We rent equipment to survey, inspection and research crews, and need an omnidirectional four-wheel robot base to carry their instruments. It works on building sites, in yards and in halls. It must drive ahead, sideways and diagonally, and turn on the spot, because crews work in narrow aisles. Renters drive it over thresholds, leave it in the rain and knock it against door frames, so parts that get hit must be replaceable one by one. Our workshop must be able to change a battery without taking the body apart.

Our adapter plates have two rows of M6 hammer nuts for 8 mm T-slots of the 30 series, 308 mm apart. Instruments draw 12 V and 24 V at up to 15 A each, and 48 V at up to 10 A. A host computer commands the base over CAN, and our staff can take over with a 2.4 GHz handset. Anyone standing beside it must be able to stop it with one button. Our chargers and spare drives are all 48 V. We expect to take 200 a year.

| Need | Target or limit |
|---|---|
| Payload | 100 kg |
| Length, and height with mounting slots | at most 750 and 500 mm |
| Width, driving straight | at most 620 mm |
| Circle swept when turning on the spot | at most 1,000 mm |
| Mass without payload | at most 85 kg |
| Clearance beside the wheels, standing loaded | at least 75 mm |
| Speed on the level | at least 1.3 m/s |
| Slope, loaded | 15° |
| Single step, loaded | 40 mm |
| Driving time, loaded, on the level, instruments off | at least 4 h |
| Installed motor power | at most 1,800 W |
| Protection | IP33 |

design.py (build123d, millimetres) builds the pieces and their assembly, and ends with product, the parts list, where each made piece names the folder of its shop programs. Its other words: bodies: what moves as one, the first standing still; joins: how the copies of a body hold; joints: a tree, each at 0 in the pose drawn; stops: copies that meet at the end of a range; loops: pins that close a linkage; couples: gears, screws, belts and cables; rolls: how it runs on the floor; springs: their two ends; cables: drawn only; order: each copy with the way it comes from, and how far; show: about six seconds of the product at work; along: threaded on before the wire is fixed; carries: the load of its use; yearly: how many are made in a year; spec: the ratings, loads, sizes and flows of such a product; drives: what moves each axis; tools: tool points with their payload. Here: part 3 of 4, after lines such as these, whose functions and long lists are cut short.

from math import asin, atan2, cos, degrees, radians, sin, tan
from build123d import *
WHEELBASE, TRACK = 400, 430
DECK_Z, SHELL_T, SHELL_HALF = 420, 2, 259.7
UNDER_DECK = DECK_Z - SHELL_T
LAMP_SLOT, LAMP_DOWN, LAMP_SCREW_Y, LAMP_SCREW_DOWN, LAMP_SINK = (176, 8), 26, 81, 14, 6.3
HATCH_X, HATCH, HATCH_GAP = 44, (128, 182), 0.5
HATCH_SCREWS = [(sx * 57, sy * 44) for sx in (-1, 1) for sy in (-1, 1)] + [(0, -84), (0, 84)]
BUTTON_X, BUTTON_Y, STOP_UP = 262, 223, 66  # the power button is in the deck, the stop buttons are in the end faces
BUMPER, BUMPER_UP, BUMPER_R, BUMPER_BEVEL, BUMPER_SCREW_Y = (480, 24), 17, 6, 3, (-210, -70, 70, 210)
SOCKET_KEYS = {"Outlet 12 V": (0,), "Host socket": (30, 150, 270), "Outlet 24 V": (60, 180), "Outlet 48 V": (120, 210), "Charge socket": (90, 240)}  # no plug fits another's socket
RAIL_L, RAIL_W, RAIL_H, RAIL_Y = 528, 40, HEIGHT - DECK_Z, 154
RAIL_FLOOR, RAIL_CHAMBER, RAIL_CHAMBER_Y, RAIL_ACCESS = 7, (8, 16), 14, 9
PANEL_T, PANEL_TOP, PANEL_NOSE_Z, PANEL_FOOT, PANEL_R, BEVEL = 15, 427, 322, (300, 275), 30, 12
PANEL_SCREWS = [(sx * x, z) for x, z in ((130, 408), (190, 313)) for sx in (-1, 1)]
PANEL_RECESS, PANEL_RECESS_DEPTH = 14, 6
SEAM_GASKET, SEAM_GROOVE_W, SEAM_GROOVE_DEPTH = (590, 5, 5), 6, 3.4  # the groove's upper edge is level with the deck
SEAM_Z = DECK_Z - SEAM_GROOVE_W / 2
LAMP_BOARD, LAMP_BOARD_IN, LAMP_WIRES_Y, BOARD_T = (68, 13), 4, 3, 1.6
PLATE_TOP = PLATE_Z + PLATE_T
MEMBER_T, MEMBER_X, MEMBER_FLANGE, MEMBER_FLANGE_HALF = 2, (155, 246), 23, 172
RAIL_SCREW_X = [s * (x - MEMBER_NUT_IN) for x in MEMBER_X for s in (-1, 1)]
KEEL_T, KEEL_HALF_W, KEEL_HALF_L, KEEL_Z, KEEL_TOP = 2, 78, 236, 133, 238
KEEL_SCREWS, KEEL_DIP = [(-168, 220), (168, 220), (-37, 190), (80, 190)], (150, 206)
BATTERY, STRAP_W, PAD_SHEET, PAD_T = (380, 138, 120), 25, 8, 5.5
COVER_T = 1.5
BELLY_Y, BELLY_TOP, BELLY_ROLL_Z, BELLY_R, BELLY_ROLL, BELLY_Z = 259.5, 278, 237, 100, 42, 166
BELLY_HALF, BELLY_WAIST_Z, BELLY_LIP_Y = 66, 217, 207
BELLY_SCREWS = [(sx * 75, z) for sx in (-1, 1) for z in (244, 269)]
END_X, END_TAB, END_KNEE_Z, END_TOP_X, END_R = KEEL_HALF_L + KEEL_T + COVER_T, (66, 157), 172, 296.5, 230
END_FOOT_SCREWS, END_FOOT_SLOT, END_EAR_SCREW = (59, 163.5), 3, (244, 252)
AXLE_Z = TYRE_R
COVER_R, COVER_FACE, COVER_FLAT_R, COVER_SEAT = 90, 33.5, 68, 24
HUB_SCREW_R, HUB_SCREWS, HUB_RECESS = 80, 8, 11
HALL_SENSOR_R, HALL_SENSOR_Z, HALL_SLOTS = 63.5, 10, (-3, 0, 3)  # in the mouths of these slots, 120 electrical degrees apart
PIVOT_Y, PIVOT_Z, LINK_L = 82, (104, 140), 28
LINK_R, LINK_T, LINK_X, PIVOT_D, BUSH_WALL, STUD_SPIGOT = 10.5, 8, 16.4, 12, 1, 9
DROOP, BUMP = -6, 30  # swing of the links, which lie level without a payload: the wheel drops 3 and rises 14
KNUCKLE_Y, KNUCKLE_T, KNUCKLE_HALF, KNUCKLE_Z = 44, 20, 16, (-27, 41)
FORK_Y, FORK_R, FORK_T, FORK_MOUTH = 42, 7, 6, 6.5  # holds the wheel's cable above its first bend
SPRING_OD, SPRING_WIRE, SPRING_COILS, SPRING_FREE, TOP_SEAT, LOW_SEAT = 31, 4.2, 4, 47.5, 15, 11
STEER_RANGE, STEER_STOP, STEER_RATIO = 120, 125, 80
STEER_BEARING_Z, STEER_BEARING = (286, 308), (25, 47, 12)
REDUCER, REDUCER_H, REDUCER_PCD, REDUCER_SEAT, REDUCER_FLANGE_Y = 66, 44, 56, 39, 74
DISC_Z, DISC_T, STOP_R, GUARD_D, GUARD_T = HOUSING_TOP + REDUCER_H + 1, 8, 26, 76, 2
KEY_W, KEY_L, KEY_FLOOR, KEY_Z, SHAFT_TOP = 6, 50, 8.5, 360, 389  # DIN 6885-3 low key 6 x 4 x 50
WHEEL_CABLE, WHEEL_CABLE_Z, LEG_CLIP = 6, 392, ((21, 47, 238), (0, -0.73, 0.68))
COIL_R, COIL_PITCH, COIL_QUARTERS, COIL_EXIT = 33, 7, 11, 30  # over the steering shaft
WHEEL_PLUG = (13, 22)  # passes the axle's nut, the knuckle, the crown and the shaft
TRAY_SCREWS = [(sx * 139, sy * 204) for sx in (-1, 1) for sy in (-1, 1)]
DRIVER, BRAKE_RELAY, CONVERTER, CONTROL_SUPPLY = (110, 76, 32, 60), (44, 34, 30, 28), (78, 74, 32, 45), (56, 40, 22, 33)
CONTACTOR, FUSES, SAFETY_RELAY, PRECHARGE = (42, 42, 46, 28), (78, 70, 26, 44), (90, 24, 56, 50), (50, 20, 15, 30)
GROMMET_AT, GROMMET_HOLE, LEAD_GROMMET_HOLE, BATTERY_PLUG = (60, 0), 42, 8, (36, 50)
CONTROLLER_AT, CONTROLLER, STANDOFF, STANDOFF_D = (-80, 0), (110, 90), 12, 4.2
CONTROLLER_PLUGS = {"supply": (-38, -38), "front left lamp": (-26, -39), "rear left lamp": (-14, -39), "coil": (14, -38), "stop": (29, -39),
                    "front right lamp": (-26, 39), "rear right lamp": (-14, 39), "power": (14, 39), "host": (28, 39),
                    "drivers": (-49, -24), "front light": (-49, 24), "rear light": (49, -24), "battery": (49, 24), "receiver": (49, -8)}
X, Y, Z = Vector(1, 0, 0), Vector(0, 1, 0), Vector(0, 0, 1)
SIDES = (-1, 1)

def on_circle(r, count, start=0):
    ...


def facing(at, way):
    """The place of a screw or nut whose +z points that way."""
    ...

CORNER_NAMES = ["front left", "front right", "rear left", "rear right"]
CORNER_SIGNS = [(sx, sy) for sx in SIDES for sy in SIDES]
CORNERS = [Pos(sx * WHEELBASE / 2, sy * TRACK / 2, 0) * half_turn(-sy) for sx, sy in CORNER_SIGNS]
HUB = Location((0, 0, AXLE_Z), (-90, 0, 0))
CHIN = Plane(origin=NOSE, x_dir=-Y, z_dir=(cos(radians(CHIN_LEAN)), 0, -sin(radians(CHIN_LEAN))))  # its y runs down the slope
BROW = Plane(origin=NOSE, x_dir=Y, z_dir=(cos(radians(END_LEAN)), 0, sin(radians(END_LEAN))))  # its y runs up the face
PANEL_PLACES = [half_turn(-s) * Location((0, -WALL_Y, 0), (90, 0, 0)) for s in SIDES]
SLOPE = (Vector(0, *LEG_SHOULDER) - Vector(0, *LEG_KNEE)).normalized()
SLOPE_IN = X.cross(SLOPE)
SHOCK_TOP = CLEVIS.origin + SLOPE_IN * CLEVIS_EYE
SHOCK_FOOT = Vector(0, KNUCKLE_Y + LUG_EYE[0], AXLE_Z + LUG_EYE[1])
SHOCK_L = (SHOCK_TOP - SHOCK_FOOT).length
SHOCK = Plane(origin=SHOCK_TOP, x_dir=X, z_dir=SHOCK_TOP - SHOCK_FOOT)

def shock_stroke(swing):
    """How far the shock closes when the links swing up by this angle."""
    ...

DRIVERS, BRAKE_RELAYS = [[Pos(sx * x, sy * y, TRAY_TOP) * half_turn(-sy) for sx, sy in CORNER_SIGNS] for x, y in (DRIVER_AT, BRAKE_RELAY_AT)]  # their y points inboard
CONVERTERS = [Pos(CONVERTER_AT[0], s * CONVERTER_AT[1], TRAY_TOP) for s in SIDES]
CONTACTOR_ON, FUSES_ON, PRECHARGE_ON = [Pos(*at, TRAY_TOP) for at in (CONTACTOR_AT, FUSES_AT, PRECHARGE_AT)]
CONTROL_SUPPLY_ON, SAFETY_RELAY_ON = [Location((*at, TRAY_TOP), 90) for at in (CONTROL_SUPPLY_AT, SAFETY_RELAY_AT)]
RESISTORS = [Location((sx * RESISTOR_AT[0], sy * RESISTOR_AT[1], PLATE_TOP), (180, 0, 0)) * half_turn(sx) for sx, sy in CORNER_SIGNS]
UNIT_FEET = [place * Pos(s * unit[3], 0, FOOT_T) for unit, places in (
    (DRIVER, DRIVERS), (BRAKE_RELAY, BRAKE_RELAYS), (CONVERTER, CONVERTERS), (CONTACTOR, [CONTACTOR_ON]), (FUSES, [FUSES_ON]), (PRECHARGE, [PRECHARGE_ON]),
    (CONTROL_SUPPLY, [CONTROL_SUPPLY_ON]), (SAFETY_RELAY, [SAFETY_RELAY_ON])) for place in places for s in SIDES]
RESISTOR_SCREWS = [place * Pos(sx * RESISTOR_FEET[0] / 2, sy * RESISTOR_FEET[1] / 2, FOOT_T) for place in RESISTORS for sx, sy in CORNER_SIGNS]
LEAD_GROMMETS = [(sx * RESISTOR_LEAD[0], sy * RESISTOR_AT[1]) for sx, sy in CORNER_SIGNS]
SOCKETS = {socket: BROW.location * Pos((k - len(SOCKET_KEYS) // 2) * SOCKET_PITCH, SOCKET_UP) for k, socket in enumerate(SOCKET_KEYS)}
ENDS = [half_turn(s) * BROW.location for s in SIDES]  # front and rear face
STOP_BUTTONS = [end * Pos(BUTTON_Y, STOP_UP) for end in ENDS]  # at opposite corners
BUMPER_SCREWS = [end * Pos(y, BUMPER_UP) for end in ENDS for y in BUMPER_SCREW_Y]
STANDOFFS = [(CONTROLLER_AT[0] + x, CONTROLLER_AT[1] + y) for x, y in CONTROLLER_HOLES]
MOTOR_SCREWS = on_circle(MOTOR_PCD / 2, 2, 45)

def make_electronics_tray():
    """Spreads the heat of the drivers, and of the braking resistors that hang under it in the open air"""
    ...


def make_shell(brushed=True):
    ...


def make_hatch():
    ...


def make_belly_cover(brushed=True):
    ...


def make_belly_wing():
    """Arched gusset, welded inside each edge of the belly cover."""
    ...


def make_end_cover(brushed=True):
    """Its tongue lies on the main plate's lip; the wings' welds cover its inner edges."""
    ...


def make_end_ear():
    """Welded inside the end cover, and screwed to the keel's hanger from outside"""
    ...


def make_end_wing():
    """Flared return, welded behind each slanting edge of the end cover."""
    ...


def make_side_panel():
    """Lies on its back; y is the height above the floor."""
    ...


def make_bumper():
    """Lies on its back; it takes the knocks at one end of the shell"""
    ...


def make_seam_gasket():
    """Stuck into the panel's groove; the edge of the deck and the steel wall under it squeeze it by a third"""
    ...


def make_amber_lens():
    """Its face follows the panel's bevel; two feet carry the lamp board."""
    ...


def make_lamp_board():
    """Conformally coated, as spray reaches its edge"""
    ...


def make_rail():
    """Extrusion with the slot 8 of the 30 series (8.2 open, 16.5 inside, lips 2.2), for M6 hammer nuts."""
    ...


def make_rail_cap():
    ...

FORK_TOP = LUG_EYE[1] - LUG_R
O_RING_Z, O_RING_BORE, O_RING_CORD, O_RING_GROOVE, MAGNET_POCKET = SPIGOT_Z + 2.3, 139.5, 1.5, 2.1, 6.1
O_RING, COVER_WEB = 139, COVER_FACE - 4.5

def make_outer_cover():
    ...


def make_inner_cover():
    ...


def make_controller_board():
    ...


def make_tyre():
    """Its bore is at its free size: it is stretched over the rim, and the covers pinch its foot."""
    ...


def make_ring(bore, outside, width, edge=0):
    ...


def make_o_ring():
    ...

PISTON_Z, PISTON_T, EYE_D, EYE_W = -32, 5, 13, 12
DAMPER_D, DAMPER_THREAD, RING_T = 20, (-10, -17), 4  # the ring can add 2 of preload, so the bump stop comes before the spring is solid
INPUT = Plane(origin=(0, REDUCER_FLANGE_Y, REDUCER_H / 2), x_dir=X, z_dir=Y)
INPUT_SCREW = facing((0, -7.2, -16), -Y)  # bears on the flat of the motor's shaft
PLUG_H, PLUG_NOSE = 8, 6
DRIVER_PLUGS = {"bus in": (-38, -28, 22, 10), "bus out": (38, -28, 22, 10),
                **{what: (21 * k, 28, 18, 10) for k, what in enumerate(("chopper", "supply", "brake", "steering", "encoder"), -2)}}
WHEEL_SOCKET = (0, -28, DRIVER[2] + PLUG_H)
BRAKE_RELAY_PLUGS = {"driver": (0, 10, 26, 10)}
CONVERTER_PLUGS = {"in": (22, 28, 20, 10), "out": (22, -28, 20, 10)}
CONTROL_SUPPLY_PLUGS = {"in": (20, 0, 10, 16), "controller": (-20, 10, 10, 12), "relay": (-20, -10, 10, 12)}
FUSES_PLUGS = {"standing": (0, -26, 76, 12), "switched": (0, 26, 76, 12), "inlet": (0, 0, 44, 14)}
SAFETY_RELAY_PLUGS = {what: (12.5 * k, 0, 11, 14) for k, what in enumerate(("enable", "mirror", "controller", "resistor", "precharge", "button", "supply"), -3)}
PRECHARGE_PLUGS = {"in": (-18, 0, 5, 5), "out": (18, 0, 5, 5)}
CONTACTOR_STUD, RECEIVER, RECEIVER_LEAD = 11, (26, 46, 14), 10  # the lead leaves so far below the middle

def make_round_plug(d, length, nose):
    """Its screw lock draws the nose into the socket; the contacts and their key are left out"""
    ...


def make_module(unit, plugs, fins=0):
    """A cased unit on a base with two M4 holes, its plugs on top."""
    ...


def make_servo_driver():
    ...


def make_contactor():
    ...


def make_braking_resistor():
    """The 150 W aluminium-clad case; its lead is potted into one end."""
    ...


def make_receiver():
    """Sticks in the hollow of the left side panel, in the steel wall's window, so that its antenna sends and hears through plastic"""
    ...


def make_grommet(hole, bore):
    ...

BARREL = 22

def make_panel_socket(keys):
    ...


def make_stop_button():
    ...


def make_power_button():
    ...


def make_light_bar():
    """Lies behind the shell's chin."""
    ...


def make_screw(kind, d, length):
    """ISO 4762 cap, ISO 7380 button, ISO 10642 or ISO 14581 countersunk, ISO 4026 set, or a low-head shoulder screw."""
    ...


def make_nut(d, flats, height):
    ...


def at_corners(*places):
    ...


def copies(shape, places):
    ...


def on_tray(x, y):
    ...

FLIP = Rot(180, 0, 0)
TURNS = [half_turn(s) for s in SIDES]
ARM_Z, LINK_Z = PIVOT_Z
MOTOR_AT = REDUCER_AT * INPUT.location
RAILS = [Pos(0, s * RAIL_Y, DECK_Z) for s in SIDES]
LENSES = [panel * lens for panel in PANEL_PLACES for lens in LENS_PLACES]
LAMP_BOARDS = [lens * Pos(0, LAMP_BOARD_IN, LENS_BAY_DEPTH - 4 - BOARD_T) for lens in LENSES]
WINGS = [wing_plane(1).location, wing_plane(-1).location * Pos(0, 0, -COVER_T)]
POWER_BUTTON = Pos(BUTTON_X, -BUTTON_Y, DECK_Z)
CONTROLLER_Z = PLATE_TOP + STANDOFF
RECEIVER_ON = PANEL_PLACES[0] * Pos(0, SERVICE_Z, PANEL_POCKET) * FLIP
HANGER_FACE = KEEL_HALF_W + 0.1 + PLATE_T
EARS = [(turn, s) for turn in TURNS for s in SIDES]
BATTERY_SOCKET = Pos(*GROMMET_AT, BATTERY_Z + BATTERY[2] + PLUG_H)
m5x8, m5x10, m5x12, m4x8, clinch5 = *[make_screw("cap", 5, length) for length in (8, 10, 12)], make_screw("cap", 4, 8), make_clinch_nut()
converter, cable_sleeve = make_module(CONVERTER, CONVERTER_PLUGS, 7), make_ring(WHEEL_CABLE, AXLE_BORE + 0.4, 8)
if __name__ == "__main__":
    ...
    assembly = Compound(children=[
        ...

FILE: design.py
        *copies(make_tyre(), at_corners(HUB)),  # Tyre
        *copies(make_outer_cover(), at_corners(HUB * FLIP)),  # Outer cover
        *copies(make_inner_cover(), at_corners(HUB)),  # Inner cover
        *copies(make_o_ring(), at_corners(*[HUB * Pos(0, 0, s * O_RING_Z) for s in SIDES])),  # Cover O-ring
        *copies(m5x12, at_corners(*[HUB * facing((x, y, s * COVER_SEAT), Z * s) for s in SIDES for x, y in on_circle(HUB_SCREW_R, HUB_SCREWS)])),  # Hub screw

        Pos(0, 0, PLATE_TOP) * make_electronics_tray(),  # Electronics tray-1
        *copies(m5x10, [on_tray(x, y) for x, y in TRAY_SCREWS]),  # Tray screw
        *copies(make_servo_driver(), DRIVERS),  # Servo driver
        *copies(make_round_plug(*WHEEL_PLUG, 12), [driver * Pos(WHEEL_SOCKET) for driver in DRIVERS]),  # Wheel plug
        *copies(make_module(BRAKE_RELAY, BRAKE_RELAY_PLUGS), BRAKE_RELAYS),  # Brake relay
        CONVERTERS[0] * converter,  # Converter 12 V-1
        CONVERTERS[1] * converter,  # Converter 24 V-1
        CONTROL_SUPPLY_ON * make_module(CONTROL_SUPPLY, CONTROL_SUPPLY_PLUGS),  # Control supply-1
        SAFETY_RELAY_ON * make_module(SAFETY_RELAY, SAFETY_RELAY_PLUGS),  # Safety relay-1
        CONTACTOR_ON * make_contactor(),  # Contactor-1
        FUSES_ON * make_module(FUSES, FUSES_PLUGS),  # Fuse block-1
        PRECHARGE_ON * make_module(PRECHARGE, PRECHARGE_PLUGS),  # Precharge resistor-1

        *copies(m4x8, UNIT_FEET),  # Module screw
        *copies(make_braking_resistor(), RESISTORS),  # Braking resistor
        *copies(m4x8, RESISTOR_SCREWS),  # Resistor screw
        *copies(make_grommet(LEAD_GROMMET_HOLE, 4), [Pos(x, y, PLATE_TOP) for x, y in LEAD_GROMMETS]),  # Lead grommet
        RECEIVER_ON * make_receiver(),  # Receiver-1
        Pos(*GROMMET_AT, PLATE_TOP) * make_grommet(GROMMET_HOLE, BATTERY_PLUG[0]),  # Grommet-1
        BATTERY_SOCKET * make_round_plug(*BATTERY_PLUG, 30),  # Battery plug-1
        *copies(make_ring(3, STANDOFF_D, STANDOFF), [Pos(x, y, PLATE_TOP) for x, y in STANDOFFS]),  # Standoff
        Pos(*CONTROLLER_AT, CONTROLLER_Z) * make_controller_board(),  # Controller board-1
        *copies(make_screw("cap", 3, 8), [Pos(x, y, CONTROLLER_Z + BOARD_T) for x, y in STANDOFFS]),  # Board screw
        SOCKETS["Outlet 12 V"] * make_panel_socket(SOCKET_KEYS["Outlet 12 V"]),  # Outlet 12 V-1
        SOCKETS["Outlet 24 V"] * make_panel_socket(SOCKET_KEYS["Outlet 24 V"]),  # Outlet 24 V-1
        SOCKETS["Outlet 48 V"] * make_panel_socket(SOCKET_KEYS["Outlet 48 V"]),  # Outlet 48 V-1
        SOCKETS["Host socket"] * make_panel_socket(SOCKET_KEYS["Host socket"]),  # Host socket-1
        SOCKETS["Charge socket"] * make_panel_socket(SOCKET_KEYS["Charge socket"]),  # Charge socket-1
        POWER_BUTTON * make_power_button(),  # Power button-1
        *copies(make_stop_button(), STOP_BUTTONS),  # Stop button
        *copies(make_nut(16, 19, 3), [p * Pos(0, 0, -SHELL_T) * FLIP for p in [*SOCKETS.values(), POWER_BUTTON, *STOP_BUTTONS]]),  # Panel nut

        *copies(make_belly_cover(), TURNS),  # Belly cover
        *copies(make_belly_wing(), [turn * Pos(s * (BELLY_HALF - COVER_T / 2), 0, 0) for turn in TURNS for s in SIDES]),  # Belly wing
        *copies(m5x8, [turn * facing((x, BELLY_Y, z), Y) for turn in TURNS for x, z in BELLY_SCREWS]),  # Belly screw
        *copies(make_end_cover(), TURNS),  # End cover
        *copies(make_end_wing(), [turn * wing for turn in TURNS for wing in WINGS]),  # End wing
        *copies(make_end_ear(), [turn * Pos(0, s * (KEEL_HALF_W - COVER_T / 2), 0) for turn, s in EARS]),  # End ear
        *copies(clinch5, [turn * facing((END_EAR_SCREW[0], s * (KEEL_HALF_W - COVER_T), END_EAR_SCREW[1]), -Y * s) for turn, s in EARS]),  # Ear nut
        *copies(m5x8, [turn * facing((END_EAR_SCREW[0], s * HANGER_FACE, END_EAR_SCREW[1]), Y * s) for turn, s in EARS]),  # Ear screw
        *copies(make_screw("cap", 5, 6), [turn * facing((END_X, s * END_FOOT_SCREWS[0], END_FOOT_SCREWS[1]), X) for turn in TURNS for s in SIDES]),  # End foot screw
        make_shell(),  # Shell-1
        *copies(clinch5, [screw * Pos(0, 0, -SHELL_T) * FLIP for screw in BUMPER_SCREWS]),  # Bumper nut
        *copies(make_bumper(), [end * Pos(0, BUMPER_UP) for end in ENDS]),  # Bumper
        *copies(make_screw("button", 5, 14), [screw * Pos(0, 0, PANEL_T - PANEL_RECESS_DEPTH) for screw in BUMPER_SCREWS]),  # Bumper screw
        *copies(make_light_bar(), [turn * CHIN.location for turn in TURNS]),  # Light bar
        *copies(make_screw("small countersunk", 3, 8), [turn * CHIN.location * Pos(s * LAMP_SCREW_Y, LAMP_SCREW_DOWN) for turn in TURNS for s in SIDES]),  # Light bar screw
        Pos(HATCH_X, 0, UNDER_DECK) * make_hatch(),  # Hatch-1
        *copies(make_screw("button", 3, 6), [Pos(HATCH_X + x, y, DECK_Z) for x, y in HATCH_SCREWS]),  # Hatch screw
        *copies(make_rail(), RAILS),  # Rail
        *copies(make_screw("cap", 5, 14), [rail * Pos(x, 0, RAIL_FLOOR) for rail in RAILS for x in RAIL_SCREW_X]),  # Rail screw
        *copies(make_rail_cap(), [rail * turn * Pos(RAIL_L / 2, 0, 0) for rail in RAILS for turn in TURNS]),  # Rail cap
        *copies(make_side_panel(), PANEL_PLACES),  # Side panel
        *copies(make_screw("button", 5, 14), [panel * Pos(x, z, PANEL_T - PANEL_RECESS_DEPTH) for panel in PANEL_PLACES for x, z in PANEL_SCREWS]),  # Panel screw
        *copies(make_seam_gasket(), [panel * Pos(0, SEAM_Z, SEAM_GROOVE_DEPTH) for panel in PANEL_PLACES]),  # Seam gasket
        *copies(make_amber_lens(), LENSES),  # Amber lens
        *copies(make_lamp_board(), LAMP_BOARDS),  # Lamp board
    ])


# ---------------------------------------------------------------- the product
def name(piece, k, count=1):
    """Names of a piece's copies at the k-th corner or side."""
    return [f"{piece}-{k * count + i + 1}" for i in range(count)]


def every(piece, count):
    return name(piece, 0, count)


def made(piece, material, finish):
    return {piece: {"folder": piece.lower().replace(" ", "_"), "material": material, "finish": finish}}


def bought(what, finish, material, grams, *threads):
    return {"bought": what, "finish": finish, "material": material, "grams": grams, **({"threads": list(threads)} if threads else {})}


def thread(male, d, pitch, start, end):
    return {"male": male, "d": d, "pitch": pitch, "from": list(start), "to": list(end)}


def point(place, *at):
    return [round(v, 3) for v in (place * Pos(*at)).position]


def way(place, *along):
    return [round(v, 6) for v in (place * Pos(*along)).position - place.position]


def put(names, come_from=None, travel=None, **more):
    return {"put": names, **({"from": list(come_from), "travel": travel} if come_from is not None else {}), **more}


STEEL, S355, SHEET_AL, BAR_AL = "mild steel S235", "structural steel S355", "aluminium 5052-H32", "aluminium 6061-T6"
BLACK, WHITE, ANODISED, BLACK_ZINC = "#2a2a2c paint", "#f4f4f4 paint", "black anodised", "#262628 zinc steel"
REDUCER_NAME = "hollow-shaft right-angle planetary reducer 80:1, 25 N m rated, 50 peak, 22 mm keyed bore, for a 40 mm servo flange"
MOTOR_NAME = "servo motor 48 V 100 W 0.32 N m 3000 rpm, 40 mm flange, with multi-turn absolute encoder"
HUB_NAME = "frameless outrunner motor 48 V 350 W, 27 slots, 30 poles, 142 x 30"
DAMPER_NAME = "coil-over oil damper, 73 between eyes, 17 stroke, with bump stop and screwed spring collar of 3 travel"
BEARING_NAME = "angular-contact ball bearing 7005, 25 x 47 x 12"
BARREL_THREAD = thread(True, 16, 1, (0, 0, 0), (0, 0, -16))

pieces = {
    **made("Main plate", STEEL, BLACK), **made("Cross member", STEEL, BLACK), **made("Deck plate", STEEL, BLACK), **made("Keel hanger", STEEL, BLACK),
    **made("Belly bracket", STEEL, BLACK), **made("Keel tray", STEEL, BLACK), **made("Keel end", STEEL, BLACK), **made("Battery stop", STEEL, BLACK),
    **made("Battery strap", STEEL, "zinc steel"), **made("Strap pad", "foam", "black foam"), **made("Side pad", "rubber", "black rubber"), **made("Hatch gasket", "foam", "black foam"),
    **made("Electronics tray", SHEET_AL, "aluminium"),
    **made("Shell", SHEET_AL, WHITE), **made("Hatch", SHEET_AL, WHITE), **made("Belly cover", SHEET_AL, WHITE), **made("Belly wing", SHEET_AL, WHITE),
    **made("End cover", SHEET_AL, WHITE), **made("End wing", SHEET_AL, WHITE), **made("End ear", SHEET_AL, WHITE), **made("Side panel", "ABS", "#303032 plastic"), **made("Bumper", "ABS", "#303032 plastic"),
    **made("Amber lens", "acrylic", "#f2d020 plastic"), **made("Lamp board", "FR4", "white plastic"),
    **made("Rail", "aluminium 6063-T6", "aluminium"), **made("Rail cap", "ASA", "#2a2a2c plastic"),
    **made("Steering housing", BAR_AL, ANODISED), **made("Steering shaft", "steel C45", BLACK_ZINC), **made("Limit disc", S355, "zinc steel"),
    **made("Bearing spacer", "steel C45", "steel"), **made("Coil guard", "acetal (POM)", "black plastic"),
    **made("Leg crown", S355, BLACK), **made("Leg cheek", S355, BLACK), **made("Leg back", S355, BLACK),
    **made("Lower arm", BAR_AL, ANODISED), **made("Arm pin", "alloy steel 42CrMo4", "nickel steel"),
    **made("Link", BAR_AL, ANODISED), **made("Pivot stud", "alloy steel 42CrMo4", "nickel steel"), **made("Knuckle", "aluminium 7075-T6", ANODISED),
    **made("Shock clevis", BAR_AL, ANODISED), **made("Spring", "spring steel", "#c8161d paint"),
    **made("Axle", "steel C45", BLACK_ZINC), **made("Seal sleeve", "stainless steel 304", "stainless steel"), **made("Stator carrier", BAR_AL, "aluminium"), **made("Rim", BAR_AL, "aluminium"),
    **made("Outer cover", "aluminium A356", "#343436 paint"), **made("Inner cover", "aluminium A356", "#343436 paint"),
    **made("Hall board", "FR4", "green plastic"), **made("Controller board", "FR4", "green plastic"),

    "Tyre": bought("solid rubber tyre 240 x 60, road tread", "#303030 rubber", "rubber NR", 1150),
    "Hub stator": bought(HUB_NAME, "steel", "electrical steel M400-50A", 950),
    "Hub winding": bought(HUB_NAME, "copper", "copper", 480),
    "Hub rotor": bought(HUB_NAME, "nickel steel", "steel", 570),
    "Hall sensor": bought("Hall latch A1220LUA 5 V, switches at 4 mT, three-pin UA package", "black plastic", "PBT-GF30", 0.1),
    "Wheel encoder": bought("magnetic encoder head 5 V, 4096 counts, 12 x 8", "black plastic", "PBT-GF30", 3),
    "Lead bush": bought("insulating cable sleeve 6 x 7 x 9", "white rubber", "silicone", 0.2),
    "Axle potting": bought("two-part polyurethane potting compound, non-sagging", "black rubber", "TPU", 0.7),  # it also fills the room between the cores
    "Encoder magnet": bought("disc magnet 6 x 3, N35SH, diametrically magnetised", "chrome", "neodymium", 0.6),
    "Outer bearing inner ring": {"bought": "BEARING 6003"}, "Outer bearing outer ring": {"bought": "BEARING 6003"},
    "Inner bearing inner ring": {"bought": "BEARING 6004"}, "Inner bearing outer ring": {"bought": "BEARING 6004"},
    "Hub circlip": {**bought("internal circlip DIN 472 42 x 1.75", "blackened steel", "spring steel", 5.4), "flexible": True},
    "Shaft circlip": {**bought("external circlip DIN 471 22 x 1.2", "blackened steel", "spring steel", 1.5), "flexible": True},
    "Axle seal": bought("rotary lip seal 25 x 32 x 4", "black rubber", "rubber NBR", 2),
    "Cover O-ring": {"bought": f"ORING {O_RING}x{O_RING_CORD}"},
    "Steering bearing inner ring": bought(BEARING_NAME, "steel", "bearing steel 100Cr6", 28),
    "Steering bearing outer ring": bought(BEARING_NAME, "steel", "bearing steel 100Cr6", 50),
    "Steering seal": bought("rotary lip seal 32 x 47 x 5", "black rubber", "rubber NBR", 8),
    "Locknut": bought("self-locking bearing locknut, size KM5, M25 x 1.5", "steel", "steel", 28, thread(False, 25, 1.5, (0, 0, 0), (0, 0, 7))),
    "Key": bought("parallel key DIN 6885-3 6 x 4 x 50", "steel", "steel C45", 9),
    "Reducer case": bought(REDUCER_NAME, "aluminium", "aluminium", 560, thread(False, 5, 0.8, (0, -STOP_R, REDUCER_H), (0, -STOP_R, REDUCER_H - 12)),
                           *[thread(False, 4, 0.7, point(INPUT.location, x, y, 0), point(INPUT.location, x, y, -9)) for x, y in MOTOR_SCREWS]),
    "Reducer output": bought(REDUCER_NAME, "steel", "steel", 210),
    "Reducer input": bought(REDUCER_NAME, "steel", "steel", 55, thread(False, 4, 0.7, point(INPUT_SCREW, 0, 0, 0), point(INPUT_SCREW, 0, 0, -3.6))),
    "Steering motor": bought(MOTOR_NAME, "black paint", "aluminium", 400),
    "Steering rotor": bought(MOTOR_NAME, "steel", "steel", 120),
    "Damper": bought(DAMPER_NAME, "black paint", "aluminium", 35, thread(True, DAMPER_D, 1, *[(0, 0, z) for z in DAMPER_THREAD])),
    "Damper rod": bought(DAMPER_NAME, "chrome", "steel", 40),
    "Preload ring": bought(DAMPER_NAME, "#c8161d paint", "aluminium", 8, thread(False, DAMPER_D, 1, (0, 0, 0), (0, 0, RING_T))),
    "Bush": bought("PTFE-lined flanged bronze bush 12 x 14 x 9.8, flange 20 x 1.5, friction 0.05", "brass", "phosphor bronze", 5),
    "Arm bush": bought("PTFE-lined flanged bronze bush 10 x 12 x 9.8, flange 18 x 1.5, friction 0.05", "brass", "phosphor bronze", 4),
    "Stud washer": bought("hardened washer 6.4 x 12 x 2.5", "stainless steel", "stainless steel 420", 1.6),
    "Shock pin": bought("hardened knurled pin 6 x 24", "stainless steel", "stainless steel 420", 5),
    "Crown dowel": bought("hardened knurled pin 5 x 14", "stainless steel", "stainless steel 420", 2),
    "Leg clip": bought("adhesive snap-in clip for a 6 mm cable", "black plastic", "PA6", 1),
    "Edge clip": bought("edge clip for 2 mm sheet, with cable tie", "black plastic", "PA6", 1),
    **dict.fromkeys(("Axle grommet", "Fork grommet"), bought("split cable sleeve 6 x 8 x 8", "black rubber", "rubber EPDM", 0.3)),
    "Shaft grommet": bought("split cable sleeve 6 x 14 x 8", "black rubber", "rubber EPDM", 1.3),
    "Pivot screw": bought("hardened and ground low-head shoulder screw 12 x 10, M10, with locking patch", "stainless steel", "stainless steel 420", 24, thread(True, 10, 1.5, (0, 0, 0), (0, 0, -12))),

    "Battery": bought("sealed lithium battery pack 48 V 20 Ah, IP65, with protection board, thermistor, remote switch input and CAN", "#22418c plastic", "aluminium", 8000,
                      thread(False, 30, 1.5, (*GROMMET_AT, BATTERY[2] + PLUG_H), (*GROMMET_AT, BATTERY[2]))),
    "Battery plug": bought("keyed round plug with screw lock M30 x 1.5, 2 poles of 80 A and 4 for signals", "black plastic", "PA6-GF30", 70, thread(True, 30, 1.5, (0, 0, 0), (0, 0, -PLUG_NOSE))),
    "Wheel plug": bought("keyed slim motor plug with screw lock M12 x 1, 3 poles of 20 A and 9 for signals", "black plastic", "PA6-GF30", 8, thread(True, 12, 1, (0, 0, 0), (0, 0, -PLUG_NOSE))),
    "Servo driver": bought("two-channel CAN servo driver 48 V, 20 A and 8 A, with 12 V logic supply, enable input, brake chopper and brake relay output", "#30343a paint", "aluminium", 330,
                           thread(False, 12, 1, WHEEL_SOCKET, (*WHEEL_SOCKET[:2], DRIVER[2]))),
    "Brake relay": bought("power relay with 2 normally closed contacts, 60 V 30 A, coil 12 V", "black plastic", "PBT-GF30", 70),
    "Converter 12 V": bought("DC converter 48 V to 12 V 15 A, with output fuse", "aluminium", "aluminium", 300),
    "Converter 24 V": bought("DC converter 48 V to 24 V 15 A, with output fuse", "aluminium", "aluminium", 320),
    "Control supply": bought("DC converter 48 V to 12 V 5 A, with two fused outputs", "aluminium", "aluminium", 80),
    "Safety relay": bought("two-channel safety relay 12 V with cross-fault and feedback monitoring, reset input and 3 contacts 60 V 3 A, off-delay 1.5 s", "#e8c020 plastic", "PA6", 150),
    "Contactor": bought("DC contactor 48 V 100 A with mirror contact, coil 12 V", "black plastic", "PBT-GF30", 190),
    "Fuse block": bought("fuse block 58 V with 60 A main fuse, standing and switched blade-fuse rails and return bar", "black plastic", "PBT-GF30", 180),
    "Braking resistor": bought("sealed aluminium-clad resistor 5 ohm 150 W, IP65, with lead", "black anodised", "aluminium", 175),
    "Precharge resistor": bought("aluminium-clad resistor 100 ohm 50 W", "brass", "aluminium", 35),
    "Receiver": bought("2.4 GHz radio receiver 5 V, S.BUS", "black plastic", "ABS", 15),
    "Seam gasket": bought("self-adhesive soft closed-cell EPDM foam tape 5 x 5", "black foam", "foam", 2),
    "Grommet": bought("open grommet for a 42 mm hole", "black rubber", "rubber EPDM", 6),
    "Lead grommet": bought("open grommet for an 8 mm hole", "black rubber", "silicone", 0.6),
    **{socket: bought(f"panel socket M16, IP65 when open, {poles}, coding {code}", "black plastic", "PA6", 12, BARREL_THREAD)
       for socket, code, poles in zip(SOCKET_KEYS, "ABCDE", ("2 poles, 20 A", "5 poles, for CAN", "3 poles, 20 A", "4 poles, 10 A", "2 poles, 10 A"))},
    "Power button": bought("latching push button 16 mm, 48 V 2 A, IP65", "#1f9a38 plastic", "PC", 14, BARREL_THREAD),
    "Stop button": bought("emergency stop button 16 mm, twist to release, 2 NC, 24 V 3 A", "#c8161d plastic", "PC", 25, BARREL_THREAD),
    "Panel nut": bought("panel nut M16 x 1", "nickel steel", "brass", 3, thread(False, 16, 1, (0, 0, 0), (0, 0, 3))),
    "Light bar": bought("white LED light bar 12 V 3 W", "#fbfbfb plastic", "PC", 45, *[thread(False, 3, 0.5, (s * LAMP_SCREW_Y, LAMP_SCREW_DOWN, -SHELL_T), (s * LAMP_SCREW_Y, LAMP_SCREW_DOWN, -9.5)) for s in SIDES]),

    # screws, set screws and nuts go in with medium thread locker, all but those of the hatch, the side panels, the bumpers, the light bars, the buttons and the sockets; it is no piece and no join
    **{piece: {"bought": standard, **({"finish": "stainless steel"} if piece.endswith("screw") else {})} for standard, group in {
        "CLINCH M5": ["Tray nut", "Bumper nut", "Wall nut", "Belly nut", "Rail nut", "Keel nut", "Keel end nut", "Strap nut", "Ear nut"],
        f"STANDOFF M3x{STANDOFF}": ["Standoff"], "STANDOFF M3x4": ["Hatch standoff"],
        "ISO4035 M16x1.5": ["Axle nut"], "ISO4026 M8x8": ["Axle set screw"], "ISO4026 M4x4": ["Input set screw"],
        "ISO4762 M3x8": ["Board screw"], "ISO4762 M4x8": ["Module screw", "Resistor screw"], "ISO4762 M4x12": ["Motor screw"],
        "ISO4762 M5x6": ["End foot screw"], "ISO4762 M5x8": ["Keel screw", "Ear screw", "Belly screw"], "ISO4762 M5x10": ["Tray screw", "Strap screw", "Stop screw"], "ISO4762 M5x12": ["Hub screw"],
        "ISO4762 M5x14": ["Rail screw"], "ISO7380 M6x10": ["Housing screw"], "ISO4762 M6x16": ["Stud screw"],
        "ISO7380 M3x6": ["Hatch screw"], "ISO7380 M5x16": ["Clevis screw"], "ISO10642 M6x18": ["Crown screw"]}.items() for piece in group},
    "Reducer screw": {"bought": "ISO4762 M4x50", "finish": "blackened steel"},  # class 12.9: the reducer's torque passes by friction
    **dict.fromkeys(("Panel screw", "Bumper screw"), {"bought": "ISO7380 M5x14", "finish": "blackened steel"}),
    "Light bar screw": bought("countersunk screw ISO 14581 M3 x 8", "blackened steel", "stainless steel 304", 0.5, thread(True, 3, 0.5, (0, 0, -1.65), (0, 0, -8))),
}

bodies, joints, loops, stops, couples, springs, drives = {"chassis": []}, [], [], [], [], [], []
joins = (
    [[part, "Main plate-1", "weld"] for part in every("Cross member", 4) + every("Keel hanger", 2) + every("Belly bracket", 2)]  # MIG, stitched
    + [["Deck plate-1", part, "weld"] for part in every("Cross member", 2) + ["Main plate-1"]]
    + [[part, "Keel tray-1", "weld"] for part in every("Keel end", 2) + every("Battery stop", 2)]
    + [[wing, f"{kind} cover-{k + 1}", "weld"] for kind in ("Belly", "End") for k in range(2) for wing in name(f"{kind} wing", k, 2)]  # TIG
    + [[ear, f"End cover-{k + 1}", "weld"] for k in range(2) for ear in name("End ear", k, 2)]
    + [[nut, f"Cross member-{k + 1}", "press"] for k in range(4) for nut in name("Rail nut", k, 2)]
    + [[nut, "Main plate-1", "press"] for nut in every("Tray nut", 4) + every("Wall nut", 8)] + [[nut, "Shell-1", "press"] for nut in every("Bumper nut", 8)]
    + [[nut, f"{host}-{k + 1}", "press"] for host, kind, count in (("Belly bracket", "Belly nut", 4), ("Battery strap", "Strap nut", 2)) for k in range(2) for nut in name(kind, k, count)]
    + [[standoff, "Deck plate-1", "press"] for standoff in every("Hatch standoff", 6)]
    + [[nut, "Keel tray-1", "press"] for nut in every("Keel nut", 2 * len(KEEL_SCREWS))]
    + [[nut, f"Keel end-{k + 1}", "press"] for k in range(2) for nut in name("Keel end nut", k, 2)] + [[f"Ear nut-{k}", f"End ear-{k}", "press"] for k in range(1, 5)]
    + [[standoff, "Electronics tray-1", "press"] for standoff in every("Standoff", len(STANDOFFS))]
    + [[cap, f"Rail-{k + 1}", "glue"] for k in range(2) for cap in name("Rail cap", k, 2)]
    + [[f"Strap pad-{k}", f"Battery strap-{k}", "glue"] for k in (1, 2)] + [[pad, "Keel tray-1", "glue"] for pad in every("Side pad", 4)] + [["Hatch gasket-1", "Deck plate-1", "glue"]]
    + [[lens, f"Side panel-{k + 1}", "glue"] for k in range(2) for lens in name("Amber lens", k, 2)]
    + [[f"Lamp board-{k}", f"Amber lens-{k}", "glue"] for k in range(1, 5)]
    + [[f"Seam gasket-{k}", f"Side panel-{k}", "glue"] for k in (1, 2)]
    + [["Receiver-1", "Side panel-1", "glue"]]  # held by foam tape
)
UP, DOWN = (0, 0, 1), (0, 0, -1)
# frame, keel, covers and legs go to be powder-coated once they are welded, and the cables are drawn in and plugged as their units go on; neither is a step here
order = [
    put(["Main plate-1"]), put(every("Tray nut", 4), DOWN, 10), *[put(name("Wall nut", k, 4), -Y * s, 10) for k, s in enumerate(SIDES)],
    *[{"group": f"member {k + 1}", "steps": [put([f"Cross member-{k + 1}"]), put(name("Rail nut", k, 2), DOWN, 140)]} for k in range(4)],
    {"group": "bridge", "steps": [put(["Deck plate-1"]), put(every("Hatch standoff", 6), DOWN, 50), put(["@member 1"], UP, 150), put(["@member 2"], UP, 150)]},
    *[put([f"@{group}"], UP, 150) for group in ("bridge", "member 3", "member 4")], put(every("Keel hanger", 2), DOWN, 50),
    *[step for k, s in enumerate(SIDES) for step in (
        {"group": f"bracket {k + 1}", "steps": [put([f"Belly bracket-{k + 1}"]), put(name("Belly nut", k, 4), -Y * s, 30)]}, put([f"@bracket {k + 1}"], DOWN, 50))],
    {"group": "keel", "steps": [
        put(["Keel tray-1"]), *[put([f"Keel end-{k + 1}"], X * s, 30) for k, s in enumerate(SIDES)], put(every("Battery stop", 2), UP, 120),
        *[put(name("Keel nut", k, len(KEEL_SCREWS)) + name("Side pad", k, 2), -Y * s, 10) for k, s in enumerate(SIDES)], *[put(name("Keel end nut", k, 2), -X * s, 10) for k, s in enumerate(SIDES)],
        put(["Battery-1"], UP, 130),
        *[step for k in (1, 2) for step in ({"group": f"strap {k}", "steps": [
            put([f"Battery strap-{k}"]), *[put([nut], -Y * s, 10) for s, nut in zip(SIDES, name("Strap nut", k - 1, 2))], put([f"Strap pad-{k}"], DOWN, 90)]}, put([f"@strap {k}"], UP, 100))]]},
    put(["@keel"], DOWN, 120), *[put(name("Keel screw", k, len(KEEL_SCREWS)) + name("Strap screw", k, 2), Y * s, 20) for k, s in enumerate(SIDES)],
]

for k, (label, corner) in enumerate(zip(CORNER_NAMES, CORNERS)):
    one = lambda piece: f"{piece}-{k + 1}"
    some = lambda piece, count: name(piece, k, count)
    leg, rotor, arm, knuckle, wheel, damper, rod = [f"{label} {part}" for part in ("leg", "steering rotor", "lower arm", "knuckle", "wheel", "damper", "damper rod")]
    links = [f"{label} {part}" for part in ("upper link", "second upper link")]
    steer, bump, spin = f"{label} steering", f"{label} suspension", f"{label} drive"
    inboard, outboard, across = way(corner, 0, 1, 0), way(corner, 0, -1, 0), way(corner, -1, 0, 0)
    flank = {s: way(corner, s, 0, 0) for s in SIDES}
    top_pin, foot_pin = some("Shock pin", 2)
    inner_rings, outer_rings = some("Steering bearing inner ring", 2), some("Steering bearing outer ring", 2)
    bushes = [name("Bush", 2 * k + i, 3) for i in range(2)]  # on each side: the arm's outer one, and the link's two
    arm_bushes = [[inner, outer] for inner, (outer, *_) in zip(some("Arm bush", 2), bushes)]
    o_rings, hall_sensors = some("Cover O-ring", 2), some("Hall sensor", len(HALL_SLOTS))

    bodies[leg] = [*map(one, ("Steering shaft", "Bearing spacer", "Locknut", "Key", "Reducer output", "Limit disc", "Coil guard", "Shaft circlip", "Shaft grommet",
                              "Leg clip", "Leg crown", "Leg back", "Crown dowel", "Shock clevis", "Arm pin")),
                   *inner_rings, *some("Leg cheek", 2), *some("Crown screw", 4), *some("Pivot stud", 2), *some("Stud washer", 4), *some("Stud screw", 4), *some("Clevis screw", 2), top_pin]
    bodies[rotor] = [one("Steering rotor"), one("Reducer input"), one("Input set screw")]
    bodies[arm] = [one("Lower arm"), *arm_bushes[0], *arm_bushes[1]]
    bodies.update({link: [plate, *side[1:]] for link, plate, side in zip(links, some("Link", 2), bushes)})
    bodies[knuckle] = [*map(one, ("Knuckle", "Axle", "Lead bush", "Axle potting", "Axle grommet", "Fork grommet", "Seal sleeve", "Axle nut", "Stator carrier", "Hub stator", "Hub winding", "Hall board", "Wheel encoder", "Outer bearing inner ring", "Inner bearing inner ring")),
                       *hall_sensors, *some("Pivot screw", 4), *some("Axle set screw", 2), foot_pin]
    bodies[wheel] = [*map(one, ("Rim", "Tyre", "Hub rotor", "Outer cover", "Inner cover", "Encoder magnet", "Outer bearing outer ring", "Inner bearing outer ring", "Hub circlip", "Axle seal")),
                     *o_rings, *some("Hub screw", 2 * HUB_SCREWS)]
    bodies[damper], bodies[rod] = [one("Damper"), one("Preload ring")], [one("Damper rod")]

    joins += [[ring, one("Steering housing"), "press"] for ring in [*outer_rings, one("Steering seal")]]
    joins += [[cheek, one(part), "weld"] for cheek in some("Leg cheek", 2) for part in ("Leg crown", "Leg back")]  # MIG
    joins += [[one("Leg back"), one("Leg crown"), "weld"]]  # MIG, from cheek to cheek: the vee under the crown is filled, and the root sealed from outside
    joins += [[stud, cheek, "press"] for stud, cheek in zip(some("Pivot stud", 2), some("Leg cheek", 2))] + [[one("Arm pin"), some("Leg cheek", 2)[1], "press"]]
    joins += [[bush, body[0], "press"] for body in map(bodies.get, [arm, *links]) for bush in body[1:]]
    joins += [[one("Leg clip"), some("Leg cheek", 2)[1], "glue"], [one("Edge clip"), f"Cross member-{k // 2 + 1}", "clamp"]]
    joins += [[sensor, one(part), how] for sensor in hall_sensors for part, how in (("Hall board", "solder"), ("Hub stator", "glue"))]  # epoxy in the notch
    joins += [[top_pin, one("Shock clevis"), "press"], [foot_pin, one("Knuckle"), "press"]]
    joins += [[one(a), one(b), how] for a, b, how in (
        ("Crown dowel", "Steering shaft", "press"), ("Lead bush", "Axle", "press"), ("Stator carrier", "Axle", "press"), ("Hub stator", "Stator carrier", "press"),
        ("Hall board", "Hub winding", "glue"), ("Wheel encoder", "Axle", "glue"), ("Axle grommet", "Axle", "press"), ("Fork grommet", "Knuckle", "press"), ("Shaft grommet", "Steering shaft", "press"),
        ("Axle potting", "Axle", "glue"), ("Hub rotor", "Rim", "glue"), ("Tyre", "Rim", "press"), ("Encoder magnet", "Outer cover", "glue"), ("Outer bearing outer ring", "Outer cover", "press"),
        ("Inner bearing outer ring", "Inner cover", "press"), ("Axle seal", "Inner cover", "press"))]

    joints += [
        {"name": steer, "type": "hinge", "on": "chassis", "moves": leg, "at": point(corner, 0, 0, STEER_BEARING_Z[0]), "axis": UP, "range": [-STEER_RANGE, STEER_RANGE]},
        {"name": rotor, "type": "hinge", "on": "chassis", "moves": rotor, "at": point(corner * MOTOR_AT, 0, 0, 0), "axis": inboard},
        {"name": bump, "type": "hinge", "on": leg, "moves": arm, "at": point(corner, 0, PIVOT_Y, ARM_Z), "axis": across, "range": [DROOP, BUMP],
         "holds_by": [one("Spring"), one("Damper rod")]},
        *[{"name": link, "type": "hinge", "on": leg, "moves": link, "at": point(corner, s * (LINK_X + LINK_T / 2), PIVOT_Y, LINK_Z), "axis": across, "range": [DROOP, BUMP]} for link, s in zip(links, SIDES)],
        {"name": knuckle, "type": "hinge", "on": arm, "moves": knuckle, "at": point(corner, 0, PIVOT_Y - LINK_L, ARM_Z), "axis": across, "range": [-BUMP, -DROOP]},
        {"name": damper, "type": "hinge", "on": leg, "moves": damper, "at": point(corner, *SHOCK_TOP), "axis": across},
        {"name": rod, "type": "slide", "on": damper, "moves": rod, "at": point(corner * SHOCK.location, 0, 0, PISTON_Z), "axis": way(corner * SHOCK.location, 0, 0, 1),
         "range": [round(shock_stroke(swing), 2) for swing in (DROOP, BUMP)]},
        {"name": spin, "type": "hinge", "on": knuckle, "moves": wheel, "at": point(corner, 0, 0, AXLE_Z), "axis": (0, 1, 0)},
    ]
    loops += [{"between": [link, knuckle], "at": point(corner, s * (LINK_X + LINK_T / 2), PIVOT_Y - LINK_L, LINK_Z), "axis": across} for link, s in zip(links, SIDES)]
    loops += [{"between": [rod, knuckle], "at": point(corner, *SHOCK_FOOT), "axis": across}]
    # the steering's range is the controller's; the limit disc meets its screw 5 degrees beyond it, and so isn't among the stops
    stops += [{"joint": bump, "at": at, "between": [one("Damper rod"), one("Damper")]} for at in (DROOP, BUMP)]
    couples += [{"follows": rotor, "drive": steer, "ratio": STEER_RATIO, "between": [one("Reducer input"), one("Reducer output")], "unit": True}]
    springs += [{"copy": one("Spring"), "from": [rod, point(corner * SHOCK.location, 0, 0, LOW_SEAT - SHOCK_L)], "to": [damper, point(corner * SHOCK.location, 0, 0, -TOP_SEAT)]}]
    # steering: 0.32 N m x 80 x 0.8, its peak held to the reducer's by the driver's current limit; wheel: 1.5 m/s
    drives += [{"joint": steer, "by": [one("Steering motor"), one("Steering rotor")], "rated": 20, "peak": 50, "speed": 180},
               {"joint": spin, "by": [one("Hub stator"), one("Hub rotor")], "rated": 15, "peak": 35, "speed": 720}]

    shock_up, clevis_out = way(corner * SHOCK.location, 0, 0, 1), way(corner, *-SLOPE_IN)
    order += [
        {"group": f"{label} housing", "steps": [put([one("Steering housing")]), put([outer_rings[0], inner_rings[0]], DOWN, 30), put([one("Bearing spacer")], UP, 40),
                                                 put([outer_rings[1], inner_rings[1]], UP, 30), put([one("Steering seal")], DOWN, 15)]},
        put([f"@{label} housing"], UP, 160), put(some("Housing screw", 4), DOWN, 40),
        {"group": f"{label} hub", "steps": [
            put([one("Axle")]), put([one("Lead bush")], flank[1], 15), put([one("Stator carrier")], outboard, 50), put([one("Hub stator"), one("Hub winding")], inboard, 100),
            {"group": f"{label} Hall board", "steps": [put([one("Hall board")]), put(hall_sensors, outboard, 15)]},
            put([f"@{label} Hall board"], inboard, 70), put([one("Wheel encoder")], outboard, 15),
            {"group": f"{label} rotor", "steps": [
                put([one("Rim")]), put([one("Hub rotor")], inboard, 45), put([one("Tyre")], inboard, 60),
                {"group": f"{label} outer cover", "steps": [put([one("Outer cover")]), put([one("Encoder magnet")], inboard, 30),
                                                             put([one("Outer bearing outer ring"), one("Outer bearing inner ring")], inboard, 30), put([o_rings[0]], inboard, 10)]},
                put([f"@{label} outer cover"], outboard, 30), put(some("Hub screw", 16)[:8], outboard, 25)]},
            put([f"@{label} rotor"], outboard, 80), put([one("Axle potting")], in_place="poured"), put([one("Axle grommet")], inboard, 25),
            {"group": f"{label} inner cover", "steps": [put([one("Inner cover")]), put([one("Inner bearing outer ring"), one("Inner bearing inner ring")], outboard, 25),
                                                         put([one("Hub circlip")], outboard, 15), put([one("Axle seal")], inboard, 15), put([o_rings[1]], outboard, 10)]},
            put([f"@{label} inner cover"], inboard, 70), put(some("Hub screw", 16)[8:], inboard, 25), put([one("Seal sleeve")], inboard, 45),
            put([one("Knuckle")], inboard, 45), put([one("Axle nut")], inboard, 25), *[put([screw], flank[s], 20) for s, screw in zip(SIDES, some("Axle set screw", 2))],
            put([one("Fork grommet")], UP, 15),
            {"group": f"{label} shock", "steps": [put([one("Damper"), one("Damper rod")]), put([one("Spring")], shock_up, 85), put([one("Preload ring")], shock_up, 35),
                                                   put([one("Shock clevis")], way(corner, *SLOPE), 30), put([top_pin], flank[1], 40)]},
            put([f"@{label} shock"], path=[[0, 0, 15], way(corner, 0, 60, 0)]), put([foot_pin], flank[1], 40)]},
        {"group": leg, "steps": [
            put([one("Leg back")]), *[put([cheek], flank[s], 20) for s, cheek in zip(SIDES, some("Leg cheek", 2))], put([one("Leg crown")], UP, 20), put([one("Leg clip")], flank[-1], 15),
            {"group": arm, "steps": [put([one("Lower arm")]), *[put(pair, flank[s], 15) for s, pair in zip(SIDES, arm_bushes)]]}, put([f"@{arm}"], outboard, 60), put([one("Arm pin")], flank[1], 75),
            *[step for s, link, stud in zip(SIDES, links, some("Pivot stud", 2)) for step in (
                {"group": link, "steps": [put(bodies[link][:1]), put(bodies[link][1:], flank[s], 15)]}, put([f"@{link}"], outboard, 60),
                put([stud], path=[way(corner, -s * 18, 0, 0), way(corner, 0, -70, 0)]))],
            *[step for i, s in enumerate(SIDES) for step in (put(some("Stud washer", 4)[i::2], flank[s], 10), put(some("Stud screw", 4)[i::2], flank[s], 25))],
            {"group": f"{label} shaft", "steps": [put([one("Steering shaft")]), put([one("Crown dowel")], UP, 20)]},
            put([f"@{label} shaft"], UP, 20), put(some("Crown screw", 4), DOWN, 25),
            put([f"@{label} hub"], outboard, 150), put(some("Clevis screw", 2), clevis_out, 25), *[put(some("Pivot screw", 4)[i::2], flank[s], 30) for i, s in enumerate(SIDES)]]},
        put([f"@{leg}"], DOWN, 300), put([one("Locknut")], UP, 110), put([one("Key")], path=[way(corner, 10, 0, 0), [0, 0, 100]]),
        {"group": f"{label} gear motor", "steps": [put([one("Reducer case"), one("Reducer output"), one("Reducer input")]), put([one("Steering motor"), one("Steering rotor")], inboard, 40),
                                                    put(some("Motor screw", 2), inboard, 110), put([one("Input set screw")], UP, 30)]},
        put([f"@{label} gear motor"], UP, 110), put(some("Reducer screw", 4) + [one("Stop screw")], UP, 110), put([one("Limit disc")], UP, 60), put([one("Coil guard")], UP, 60), put([one("Shaft circlip")], UP, 60),
        put([one("Shaft grommet")], UP, 25), put([one("Edge clip")], path=[way(corner, 0, 10, 0), [0, 0, 40]]),
    ]

order += [
    {"group": "electrics", "steps": [
        put(["Electronics tray-1"]), put(every("Standoff", len(STANDOFFS)), DOWN, 20), put(["Grommet-1"] + every("Lead grommet", 4), UP, 15),
        put(every("Servo driver", 4) + every("Brake relay", 4) + [f"{unit}-1" for unit in (
            "Converter 12 V", "Converter 24 V", "Control supply", "Safety relay", "Contactor", "Fuse block", "Precharge resistor", "Controller board")], UP, 70),
        put(every("Module screw", len(UNIT_FEET)) + every("Board screw", len(STANDOFFS)), UP, 70)]},
    put(["@electrics"], path=[[0, 0, 20], [0, -540, 0]]), put(every("Tray screw", 4), UP, 150),
    put(every("Braking resistor", 4), DOWN, 120), put(every("Resistor screw", len(RESISTOR_SCREWS)), DOWN, 120),
    *[put([f"Wheel plug-{k + 1}"], path=[[0, 0, 10], [0, sy * 50, 0]]) for k, (_, sy) in enumerate(CORNER_SIGNS)],
    {"group": "shell", "steps": [
        put(["Shell-1"]), put(["Power button-1"], UP, 30), put(["Panel nut-6"], DOWN, 150),
        *[step for k, end in enumerate(ENDS) for step in (put(name("Bumper nut", k, 4), way(end, 0, 0, -1), 30), put([f"Stop button-{k + 1}"], way(end, 0, 0, 1), 30),
                                                          put([f"Panel nut-{k + 7}"], path=[way(end, 0, 0, -60), [0, 0, -90]]))],
        put([f"{socket}-1" for socket in SOCKETS], BROW.z_dir, 25), put(every("Panel nut", 5), path=[way(BROW.location, 0, 0, -60), [0, 0, -90]]),
        *[step for k, turn in enumerate(TURNS) for step in (put([f"Light bar-{k + 1}"], path=[way(turn * CHIN.location, 0, 0, -8), [0, 360, 0]]),
                                                            put(name("Light bar screw", k, 2), way(turn * CHIN.location, 0, 0, 1), 20))]]},
    put(["Hatch gasket-1"], UP, 20), put(["@shell"], path=[[0, 0, 1.5], [0, 560, 0]]),
    # the battery is plugged in through the hatch; to change it, the plug comes out the same way, and the keel's screws are undone from outside
    put(["Battery plug-1"], UP, 170), put(["Hatch-1"], UP, 20), put(every("Hatch screw", 6), UP, 20),
]
for k, turn in enumerate(TURNS):
    side, end = way(turn, 0, 1, 0), way(turn, 1, 0, 0)
    order += [
        {"group": f"belly cover {k + 1}", "steps": [put([f"Belly cover-{k + 1}"]), put(name("Belly wing", k, 2), way(turn, 0, -1, 0), 70)]},
        put([f"@belly cover {k + 1}"], side, 120), put(name("Belly screw", k, 4), side, 20),
        {"group": f"end cover {k + 1}", "steps": [put([f"End cover-{k + 1}"]), put(name("End wing", k, 2) + name("End ear", k, 2), way(turn, -1, 0, 0), 80),
                                                  *[put([nut], way(turn, 0, -s, 0), 10) for s, nut in zip(SIDES, name("Ear nut", k, 2))]]},
        put([f"@end cover {k + 1}"], end, 120), put(name("End foot screw", k, 2), end, 100), *[put([screw], way(turn, 0, s, 0), 200) for s, screw in zip(SIDES, name("Ear screw", k, 2))],
        put([f"Bumper-{k + 1}"], way(ENDS[k], 0, 0, 1), 40), put(name("Bumper screw", k, 4), way(ENDS[k], 0, 0, 1), 40),
    ]
order += [
    *[step for k in range(2) for step in (
        {"group": f"rail {k + 1}", "steps": [put([f"Rail-{k + 1}"]), *[put([cap], X * s, 25) for s, cap in zip(SIDES, name("Rail cap", k, 2))]]}, put([f"@rail {k + 1}"], UP, 30))],
    put(every("Rail screw", 8), UP, 40),
    *[step for k, s in enumerate(SIDES) for step in (
        {"group": f"panel {k + 1}", "steps": [put([f"Side panel-{k + 1}"]), put([f"Seam gasket-{k + 1}"], -Y * s, 10), put(name("Amber lens", k, 2), -Y * s, 20),
                                              put(name("Lamp board", k, 2) + ["Receiver-1"] * (k == 0), -Y * s, 15)]},
        put([f"@panel {k + 1}"], Y * s, 40), put(name("Panel screw", k, 4), Y * s, 30))],
]


def clean(vector):
    return [round(v, 3) for v in vector]


def bent(d, corners, body="chassis"):
    """Points and directions along straight stretches that are joined by bends of 3.6 diameters."""
    corners = [Vector(c) for c in corners]
    ways = [(b - a).normalized() for a, b in zip(corners, corners[1:])]
    stations = [(corners[0], ways[0])]
    for corner, before, after in zip(corners[1:], ways, ways[1:]):
        reach = 3.6 * d * tan(radians(before.get_angle(after) / 2))
        stations += [(corner - before * reach, before), (corner + after * reach, after)]
    return [[body, clean(at), clean(along)] for at, along in stations + [(corners[-1], ways[-1])]]


def cable(d, colour, *corners, body="chassis"):
    return {"d": d, "finish": f"{colour} rubber", "through": bent(d, corners, body)}


def rising(plug, z):
    """From an upright plug to the height at which its cable crosses the body."""
    x, y, _ = plug
    return [tuple(plug), (x, y, z)]


def falling(plug, z):
    return rising(plug, z)[::-1]


def arch(d, colour, start, end, z):
    return cable(d, colour, *rising(start, z), *falling(end, z))


def plugs_of(place, unit, plugs):
    """Gives the top of a unit's socket by its name, or a way along it."""
    return lambda what, along=0: point(place, plugs[what][0] + along, plugs[what][1], unit[2] + PLUG_H)


def controller_plug(what):
    return CONTROLLER_AT[0] + CONTROLLER_PLUGS[what][0], CONTROLLER_AT[1] + CONTROLLER_PLUGS[what][1], CONTROLLER_Z + BOARD_T


def battery_plug(x, y):
    return point(BATTERY_SOCKET, x, y, BATTERY_PLUG[1])


def from_socket(socket, lane, z):
    """From the rear face, between the steering motors, to the tray's edge."""
    return [point(SOCKETS[socket], 0, 0, 6 - BARREL), point(SOCKETS[socket], 0, 0, -30), (MEMBER_X[1] + 16, lane, z), (MEMBER_X[0] - 15, lane, z)]


def coil(sx, sy):
    """From the grommet in the steering shaft up to the top of the coil, and down its turns; angles run from outboard toward the body's middle."""
    def station(r, angle, z, outward, onward, up):
        out, on = [Vector(-sx * sin(radians(a)), sy * cos(radians(a)), 0) for a in (angle, angle + 90)]
        return ["chassis", clean(Vector(sx * WHEELBASE / 2, sy * TRACK / 2, z) + out * r), clean((out * outward + on * onward + Z * up).normalized())]

    first, top = COIL_EXIT - 90 * COIL_QUARTERS, WHEEL_CABLE_Z + COIL_PITCH * COIL_QUARTERS / 4
    return ([station(0, 0, SHAFT_TOP - 13, 0, 0, 1), station(10.4, first - 91, top - 15.5, 0.75, 0.26, 0.6), station(23.3, first - 57, top - 5.1, 0.55, 0.74, 0.38)]
            + [station(COIL_R, first + 90 * k, top - COIL_PITCH * k / 4, 0, 1, -0.03) for k in range(COIL_QUARTERS + 1)])


drivers = [plugs_of(place, DRIVER, DRIVER_PLUGS) for place in DRIVERS]
converters = [plugs_of(place, CONVERTER, CONVERTER_PLUGS) for place in CONVERTERS]
fuses, control_supply = plugs_of(FUSES_ON, FUSES, FUSES_PLUGS), plugs_of(CONTROL_SUPPLY_ON, CONTROL_SUPPLY, CONTROL_SUPPLY_PLUGS)
safety_relay, precharge = plugs_of(SAFETY_RELAY_ON, SAFETY_RELAY, SAFETY_RELAY_PLUGS), plugs_of(PRECHARGE_ON, PRECHARGE, PRECHARGE_PLUGS)
studs = [point(CONTACTOR_ON, s * CONTACTOR_STUD, 0, CONTACTOR[2] + PLUG_H) for s in SIDES]
coil_lead, mirror_lead = [[point(CONTACTOR_ON, -r, 0, z) for r in (CONTACTOR[0] / 2, CONTACTOR[0] + 10)] for z in (22, 36)]
LAMP_RUN = 374
# the receiver's lead hangs in a loop between the left drivers, so that the side panel can be drawn off and the lead unplugged
receiver_lead = point(RECEIVER_ON, 0, RECEIVER_LEAD, RECEIVER[2])
RECEIVER_RUN, RECEIVER_LOOP = receiver_lead[2], (-244, -222, 298)
# the wheel's cable inside the leg: its first bend is fixed between the axle and the knuckle's fork; from there to the clip it bows behind the spring as the wheel rises
# (radius 90 empty, 35 with the payload, 23 on the bump stop); then it goes through the crown's slot into the shaft
IN_THE_LEG = [("knuckle", (0, 24, AXLE_Z), (0, 1, 0)), ("knuckle", (0, 66, AXLE_Z), (0, 1, 0)), *[("knuckle", (0, KNUCKLE_Y + FORK_Y, AXLE_Z + z), (0, 0, 1)) for z in (20, FORK_TOP + 1)],
              ("leg", (10.5, 78, 198), (0.31, -0.38, 0.87)), ("leg", *LEG_CLIP), ("leg", (11, 29, 253), (-0.62, -0.65, 0.44)), ("leg", (2, 15, 259), (-0.19, -0.93, 0.31)), ("leg", (0, 0, 282), (0, 0, 1))]

# Rails
#   48 V standing: battery 20 Ah, by its plug and 2 x 10 mm2 to the 60 A main fuse. Each branch has its blade fuse: converters 7.5 A and 15 A, control supply 3 A,
#     48 V outlet 15 A (for 10 A in continuous duty, by 2 x 1.5 mm2 and two of its poles each way), charge socket 7.5 A, precharge 2 A
#   48 V switched: standing rail through the contactor (100 A); 30 A fuse and 2 x 2.5 mm2 to each servo driver. It is precharged through the safety relay, 100 ohm and a 2 A fuse
#     at each end; only capacitors hang on it then, and the controller closes the contactor when the drivers report 95% of the battery's voltage
#   24 V, 15 A and 12 V, 15 A: each from its own converter and output fuse to its outlet, 2 x 1.5 mm2; they feed nothing but the payload
#   12 V control, 5 A: control supply to the controller board (1 A; it makes 5 V and 3.3 V), and to the safety relay, the drivers' logic and the brake relays (2 A)
#   5 V, 0.2 A: from each servo driver, for its two encoders and the Hall board
# Loads and inputs
#   hub motor, 7 A rated and 17 A peak: 20 A channel of the corner's driver; Hall board and wheel encoder: its feedback input. Three phase leads and a 3 mm signal cable lie
#     loose in a braided sleeve and end in the wheel plug. Over the shaft they make a coil, 0.67 m from grommet to edge clip, whose radius goes from 29 to 38 with the steering
#   steering motor, 2.7 A rated and 6.6 A peak: 8 A channel, power cable; its absolute encoder: feedback input, encoder cable
#   braking resistors, 600 W for long and 2400 W in a stop: one on each driver's chopper
#   brake relays: each shorts its hub motor's phases unless the driver is alive and enabled, so that without power the loaded robot stops in 0.3 m and creeps at 0.3 m/s on 10 degrees
#   stop buttons: in series, each with both contacts, to the safety relay, which tells the controller at once (plug "stop"), so that it brakes and crosses the wheels. After 1.5 s, whatever the program does,
#     the relay opens the contactor's coil, the precharge path and the drivers' enable line. It stays open until it is reset, and only resets if the contactor's mirror contact is closed
#   power button: plug "power"; it wakes the battery's remote input, which the controller then holds (plug "battery"). When the button is let out, or the battery warns of
#     a trip, the controller parks the wheels crosswise before it lets go
#   CAN: plug "drivers" to the four drivers in a chain, whose cable also takes 12 V and the enable line from the safety relay at its far end; plug "battery" on the same bus;
#     plug "host" to the host socket. Each of these plugs has a TVS array beside it
#   radio receiver, behind the left side panel: 5 V and S.BUS, plug "receiver"
#   light bars and amber lamps: low-side switches on the controller; no friction brakes or fans are fitted
cables = [
    arch(6.5, "red", battery_plug(-6, 6), fuses("inlet", -16), 364), arch(6.5, "black", battery_plug(6, 6), fuses("inlet", -4), 364),
    arch(6.5, "red", fuses("standing", 12), studs[0], 384), arch(6.5, "red", studs[1], fuses("switched", 6), 394),
    arch(2, "red", fuses("standing"), safety_relay("precharge"), 390), arch(2, "red", safety_relay("resistor"), precharge("in"), 362), arch(2, "red", precharge("out"), fuses("switched", 33), 332),
    *[arch(6, "black", fuses("switched", x), driver("supply"), z) for x, z, driver in zip((-22, -32, 16, 25), (402, 356, 404, 352), drivers)],
    *[arch(4, "black", fuses("standing", x), converter("in"), z) for x, z, converter in zip((-18, -26), (343, 349), converters)],
    arch(3, "black", fuses("standing", -33), control_supply("in"), 335),
    cable(5, "black", *from_socket("Outlet 12 V", -24, 355), (-35, -24, 355), *falling(converters[0]("out"), 355)),
    cable(3, "violet", *from_socket("Host socket", -15, 348), (0, -15, 348), *falling(controller_plug("host"), 348)),
    cable(5, "black", *from_socket("Outlet 24 V", -6, 355), (90, -6, 380), (20, 0, 380), *falling(converters[1]("out"), 362)),
    cable(5, "black", *from_socket("Outlet 48 V", 12, 352), *falling(fuses("standing", 21), 352)),
    cable(4, "black", *from_socket("Charge socket", 24, 346), *falling(fuses("standing", 28), 346)),
    arch(3, "black", control_supply("controller"), controller_plug("supply"), 333), arch(3, "black", control_supply("relay"), safety_relay("supply"), 366),
    arch(3, "grey", safety_relay("controller"), controller_plug("stop"), 366),
    cable(3, "grey", *coil_lead, (35, -12, coil_lead[0][2]), (-4, -30, coil_lead[0][2]), (-20, -30, 323), *falling(controller_plug("coil"), 323)),
    cable(3, "grey", *mirror_lead, (*mirror_lead[1][:2], 366), *falling(safety_relay("mirror"), 366)),
    cable(2, "grey", receiver_lead, *falling((0, RECEIVER_LOOP[0], RECEIVER_LOOP[2]), RECEIVER_RUN), *rising((0, *RECEIVER_LOOP[1:]), RECEIVER_RUN),
          (0, -136, RECEIVER_RUN), (-14, -122, RECEIVER_RUN), *falling(controller_plug("receiver"), RECEIVER_RUN)),
    cable(4, "yellow", *[point(STOP_BUTTONS[0], 0, 0, -BARREL - z) for z in (0, 18)], (-BUTTON_X, -10, 384), *falling(safety_relay("button", 2.75), 384)),
    cable(4, "yellow", *[point(STOP_BUTTONS[1], 0, 0, -BARREL - z) for z in (0, 18)], (BUTTON_X, BUTTON_Y, 324), (BUTTON_X, -20, 324), (170, -20, 324), (140, -40, 368),
          *falling(safety_relay("button", -2.75), 368)),
